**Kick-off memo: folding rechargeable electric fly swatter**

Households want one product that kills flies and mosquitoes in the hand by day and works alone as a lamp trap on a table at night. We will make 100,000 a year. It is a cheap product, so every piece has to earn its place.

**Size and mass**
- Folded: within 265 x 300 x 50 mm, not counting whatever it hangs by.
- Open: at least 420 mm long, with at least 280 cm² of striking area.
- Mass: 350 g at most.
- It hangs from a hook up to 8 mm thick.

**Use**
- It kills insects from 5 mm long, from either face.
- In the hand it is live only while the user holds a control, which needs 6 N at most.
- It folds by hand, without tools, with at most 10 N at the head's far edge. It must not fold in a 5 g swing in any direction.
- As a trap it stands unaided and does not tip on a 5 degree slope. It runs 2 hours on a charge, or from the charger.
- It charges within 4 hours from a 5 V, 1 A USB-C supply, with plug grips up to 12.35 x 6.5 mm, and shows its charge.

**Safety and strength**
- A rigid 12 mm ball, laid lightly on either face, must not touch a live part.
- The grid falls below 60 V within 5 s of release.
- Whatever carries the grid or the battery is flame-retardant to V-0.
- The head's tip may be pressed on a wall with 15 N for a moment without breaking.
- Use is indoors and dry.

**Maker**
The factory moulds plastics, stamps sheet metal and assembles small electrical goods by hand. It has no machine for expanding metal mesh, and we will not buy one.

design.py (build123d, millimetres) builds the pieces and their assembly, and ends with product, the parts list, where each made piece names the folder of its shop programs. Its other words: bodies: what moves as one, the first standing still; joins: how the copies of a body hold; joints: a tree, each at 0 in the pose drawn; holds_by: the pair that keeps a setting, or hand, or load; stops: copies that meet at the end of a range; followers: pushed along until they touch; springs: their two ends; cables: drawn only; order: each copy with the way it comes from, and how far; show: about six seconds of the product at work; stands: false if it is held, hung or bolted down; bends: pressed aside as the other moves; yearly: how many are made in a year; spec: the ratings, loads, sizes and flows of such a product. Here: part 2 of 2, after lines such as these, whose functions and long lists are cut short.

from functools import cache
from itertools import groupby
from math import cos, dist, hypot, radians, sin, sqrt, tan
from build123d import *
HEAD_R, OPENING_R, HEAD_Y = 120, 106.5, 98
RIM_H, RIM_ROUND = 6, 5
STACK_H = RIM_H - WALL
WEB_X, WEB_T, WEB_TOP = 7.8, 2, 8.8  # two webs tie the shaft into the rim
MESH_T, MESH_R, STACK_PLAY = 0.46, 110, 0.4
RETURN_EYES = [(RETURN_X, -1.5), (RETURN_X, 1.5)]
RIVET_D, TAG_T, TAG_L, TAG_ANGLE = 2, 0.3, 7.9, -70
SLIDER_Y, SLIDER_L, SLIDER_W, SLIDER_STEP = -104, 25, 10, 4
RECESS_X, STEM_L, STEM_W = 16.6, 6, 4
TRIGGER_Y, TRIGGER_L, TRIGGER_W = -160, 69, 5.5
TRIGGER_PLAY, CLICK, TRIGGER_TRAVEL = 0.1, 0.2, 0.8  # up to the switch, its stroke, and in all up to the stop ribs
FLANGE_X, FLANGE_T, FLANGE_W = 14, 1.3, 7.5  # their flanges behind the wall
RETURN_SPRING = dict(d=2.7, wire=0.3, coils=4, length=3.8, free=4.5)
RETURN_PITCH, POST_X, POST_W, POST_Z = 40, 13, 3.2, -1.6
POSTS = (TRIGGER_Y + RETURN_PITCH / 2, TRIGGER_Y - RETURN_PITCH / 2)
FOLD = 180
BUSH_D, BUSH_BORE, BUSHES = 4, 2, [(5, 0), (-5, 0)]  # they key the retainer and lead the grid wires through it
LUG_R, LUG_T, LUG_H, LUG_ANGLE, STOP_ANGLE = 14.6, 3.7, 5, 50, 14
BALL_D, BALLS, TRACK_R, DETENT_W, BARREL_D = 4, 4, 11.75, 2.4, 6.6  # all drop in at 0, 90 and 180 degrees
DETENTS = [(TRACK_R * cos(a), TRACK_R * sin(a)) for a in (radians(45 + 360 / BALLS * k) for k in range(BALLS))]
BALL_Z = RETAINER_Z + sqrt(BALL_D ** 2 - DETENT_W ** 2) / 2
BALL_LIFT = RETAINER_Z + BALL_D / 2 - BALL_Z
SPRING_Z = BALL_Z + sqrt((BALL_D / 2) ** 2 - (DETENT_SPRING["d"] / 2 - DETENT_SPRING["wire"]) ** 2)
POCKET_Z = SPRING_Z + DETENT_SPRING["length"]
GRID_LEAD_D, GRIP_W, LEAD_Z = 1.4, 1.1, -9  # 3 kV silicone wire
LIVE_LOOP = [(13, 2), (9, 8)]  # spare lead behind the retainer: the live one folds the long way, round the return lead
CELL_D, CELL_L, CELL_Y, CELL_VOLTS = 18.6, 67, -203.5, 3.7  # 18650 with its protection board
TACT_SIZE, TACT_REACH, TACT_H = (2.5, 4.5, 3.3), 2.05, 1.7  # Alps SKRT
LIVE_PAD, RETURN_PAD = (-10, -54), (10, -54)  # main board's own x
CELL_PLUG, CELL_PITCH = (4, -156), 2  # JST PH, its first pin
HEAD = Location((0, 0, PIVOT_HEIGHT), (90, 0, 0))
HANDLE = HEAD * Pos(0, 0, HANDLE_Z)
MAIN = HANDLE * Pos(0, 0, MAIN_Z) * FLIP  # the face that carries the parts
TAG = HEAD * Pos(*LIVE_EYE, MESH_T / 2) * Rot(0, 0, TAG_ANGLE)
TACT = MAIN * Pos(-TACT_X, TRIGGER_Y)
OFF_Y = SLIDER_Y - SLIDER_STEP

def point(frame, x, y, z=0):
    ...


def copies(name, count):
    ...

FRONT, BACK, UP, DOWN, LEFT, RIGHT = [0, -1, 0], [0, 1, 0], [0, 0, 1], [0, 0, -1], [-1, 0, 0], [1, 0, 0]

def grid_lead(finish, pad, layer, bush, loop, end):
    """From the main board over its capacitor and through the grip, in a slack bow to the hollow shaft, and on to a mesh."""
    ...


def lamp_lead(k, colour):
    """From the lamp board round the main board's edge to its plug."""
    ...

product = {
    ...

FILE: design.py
    "joints": [
        {"name": "fold", "type": "hinge", "on": "handle", "moves": "head", "at": point(HEAD, 0, 0, -RIM_H - LUG_H), "axis": FRONT,
         "range": [0, FOLD], "holds_by": ["Ball-1", "Retainer-1"]},  # all four balls hold it
        {"name": "mode", "type": "slide", "on": "handle", "moves": "slider", "at": point(HANDLE, RECESS_X, OFF_Y), "axis": UP,
         "range": [0, 2 * SLIDER_STEP], "holds_by": ["Slide switch lever-1", "Slide switch body-1"]},
        {"name": "fire", "type": "slide", "on": "handle", "moves": "trigger", "at": point(HANDLE, FLANGE_X, TRIGGER_Y), "axis": LEFT,
         "range": [0, TRIGGER_TRAVEL]},
        {"name": "click", "type": "slide", "on": "handle", "moves": "button", "at": point(TACT, -TACT_REACH, 0, TACT_H), "axis": LEFT,
         "range": [0, CLICK]},
        *[{"name": f"detent {k}", "type": "slide", "on": "handle", "moves": f"ball {k}", "at": point(HANDLE, *at, BALL_Z), "axis": FRONT,
           "range": [0, round(BALL_LIFT + 0.05, 2)]} for k, at in enumerate(DETENTS, 1)],
    ],
    "stops": [*[{"joint": "fold", "at": at, "between": ["Rear rim-1", "Front shell-1"]} for at in (0, FOLD)],
              {"joint": "fire", "at": TRIGGER_TRAVEL, "between": ["Trigger-1", "Front shell-1"]}],

    "followers": [{"joint": "click", "between": ["Tactile switch button-1", "Trigger pad-1"], "toward": -1},
                  *[{"joint": f"detent {k + 1}", "between": [f"Ball-{k + 1}", "Retainer-1"], "toward": -1} for k in range(BALLS)]],
    "bends": [["Trigger pad-1", "Tactile switch button-1"]],
    "springs": [*[{"copy": f"Detent spring-{k}", "from": ["handle", point(HANDLE, *at, POCKET_Z)],
                   "to": [f"ball {k}", point(HANDLE, *at, SPRING_Z)]} for k, at in enumerate(DETENTS, 1)],
                *[{"copy": f"Trigger spring-{k}", "from": ["handle", point(HANDLE, POST_X, y)],
                   "to": ["trigger", point(HANDLE, POST_X + RETURN_SPRING["length"], y)]} for k, y in enumerate(POSTS, 1)]],
    "cables": [
        grid_lead("red silicone", LIVE_PAD, 0.5, BUSHES[0], zip(LIVE_LOOP, (UP, LEFT)), [["head", point(TAG, TAG_L, 0), FRONT]]),
        grid_lead("yellow silicone", RETURN_PAD, 1.5, BUSHES[1], [], [
            ["head", point(HEAD, -WEB_X, 0, -GRID_LEAD_D / 2), LEFT], ["head", point(HEAD, *RETURN_EYES[0], -STACK_H), BACK]]),
        {"d": 1.2, "finish": "yellow silicone", "through": [["head", point(HEAD, *RETURN_EYES[1], z), FRONT] for z in (-STACK_H, STACK_H)]},
        *[lamp_lead(k, colour) for k, colour in enumerate(("red", "orange", "black", "purple", "white", "green", "blue"), -3)],
        *[{"d": 1, "finish": f"{colour} plastic", "through": [
            ["handle", point(MAIN, CELL_PLUG[0] + k * CELL_PITCH, CELL_PLUG[1]), BACK],
            ["handle", point(MAIN, 5.5 + 1.2 * k, CELL_PLUG[1] - 3, 10), DOWN],
            ["handle", point(MAIN, 5.5 + 1.2 * k, CELL_Y + CELL_L / 2, 4), DOWN]]} for k, colour in enumerate(("red", "black", "white"))],
    ],
    "order": [
        {"group": "live mesh", "steps": [
            {"put": ["Inner mesh-1"]},
            {"put": ["Solder tag-1"], "from": FRONT, "travel": 10},
            {"put": ["Rivet-1"], "from": FRONT, "travel": 10}]},
        {"group": "head", "steps": [
            {"put": ["Rear rim-1"]},
            *[{"put": put, "from": FRONT, "travel": 25} for put in (
                ["Outer mesh-1"], ["Spacer-1"], ["@live mesh"], ["Spacer-2"], ["Outer mesh-2"], ["Front rim-1"], copies("Hub screw", 2), ["Hub cap-1"])]]},
        {"group": "lamp board", "steps": [{"put": ["Lamp board-1"]}, {"put": ["Display-1"], "from": FRONT, "travel": 10},
                                          {"put": ["Insulator-1"], "from": BACK, "travel": 10}]},
        {"group": "trigger", "steps": [{"put": ["Trigger-1"]}, {"put": ["Trigger pad-1", *copies("Trigger spring", 2)], "from": LEFT, "travel": 10}]},
        {"group": "main board", "steps": [
            {"put": ["Main board-1"]},
            {"put": ["Slide switch body-1", "Slide switch lever-1"], "from": BACK, "travel": 10},
            {"put": ["Tactile switch body-1", "Tactile switch button-1"], "from": BACK, "travel": 10}]},
        {"put": ["Front shell-1"]},
        *[{"put": put, "from": FRONT, "travel": 20} for put in (["Window-1"], ["Bezel-1"])],
        *[{"put": put, "from": BACK, "travel": 30} for put in (["Lamp cover-1"], ["@lamp board"], copies("Board screw", 2))],
        {"put": ["@head"], "from": FRONT, "travel": 30},
        # the head lies on its face; the grid leads are soldered before the main board is laid in, and lamp board and cell plug into its open side
        *[{"put": put, "from": BACK, "travel": 30} for put in (
            copies("Detent spring", BALLS), copies("Ball", BALLS), ["Retainer-1"], copies("Retainer screw", 2), ["@main board"],
            ["@trigger"], ["Slider-1"], ["Cell-1"], ["Loop-1"], ["Rear shell-1"], copies("Shell screw", 4))],
    ],
    "show": [
        {"move": {"mode": SLIDER_STEP}, "seconds": 0.5},
        {"move": {"fire": TRIGGER_TRAVEL}, "light": True, "seconds": 0.7},
        {"move": {"fire": 0}, "seconds": 0.4},
        {"move": {"mode": 0}, "seconds": 0.4},
        {"move": {"fold": FOLD}, "seconds": 2.5},
        {"move": {"mode": 2 * SLIDER_STEP}, "seconds": 0.5},
        {"light": True, "seconds": 1.2},
    ],
    "stands": False,
    "spec": {"size": [240, 45, 520], "grams": 325, "volts": CELL_VOLTS, "run_hours": 2,
             "loads": [{"on": "Front rim-1", "newtons": 15, "way": BACK, "at": point(HEAD, 0, HEAD_Y + MESH_R, RIM_H)}]},
}
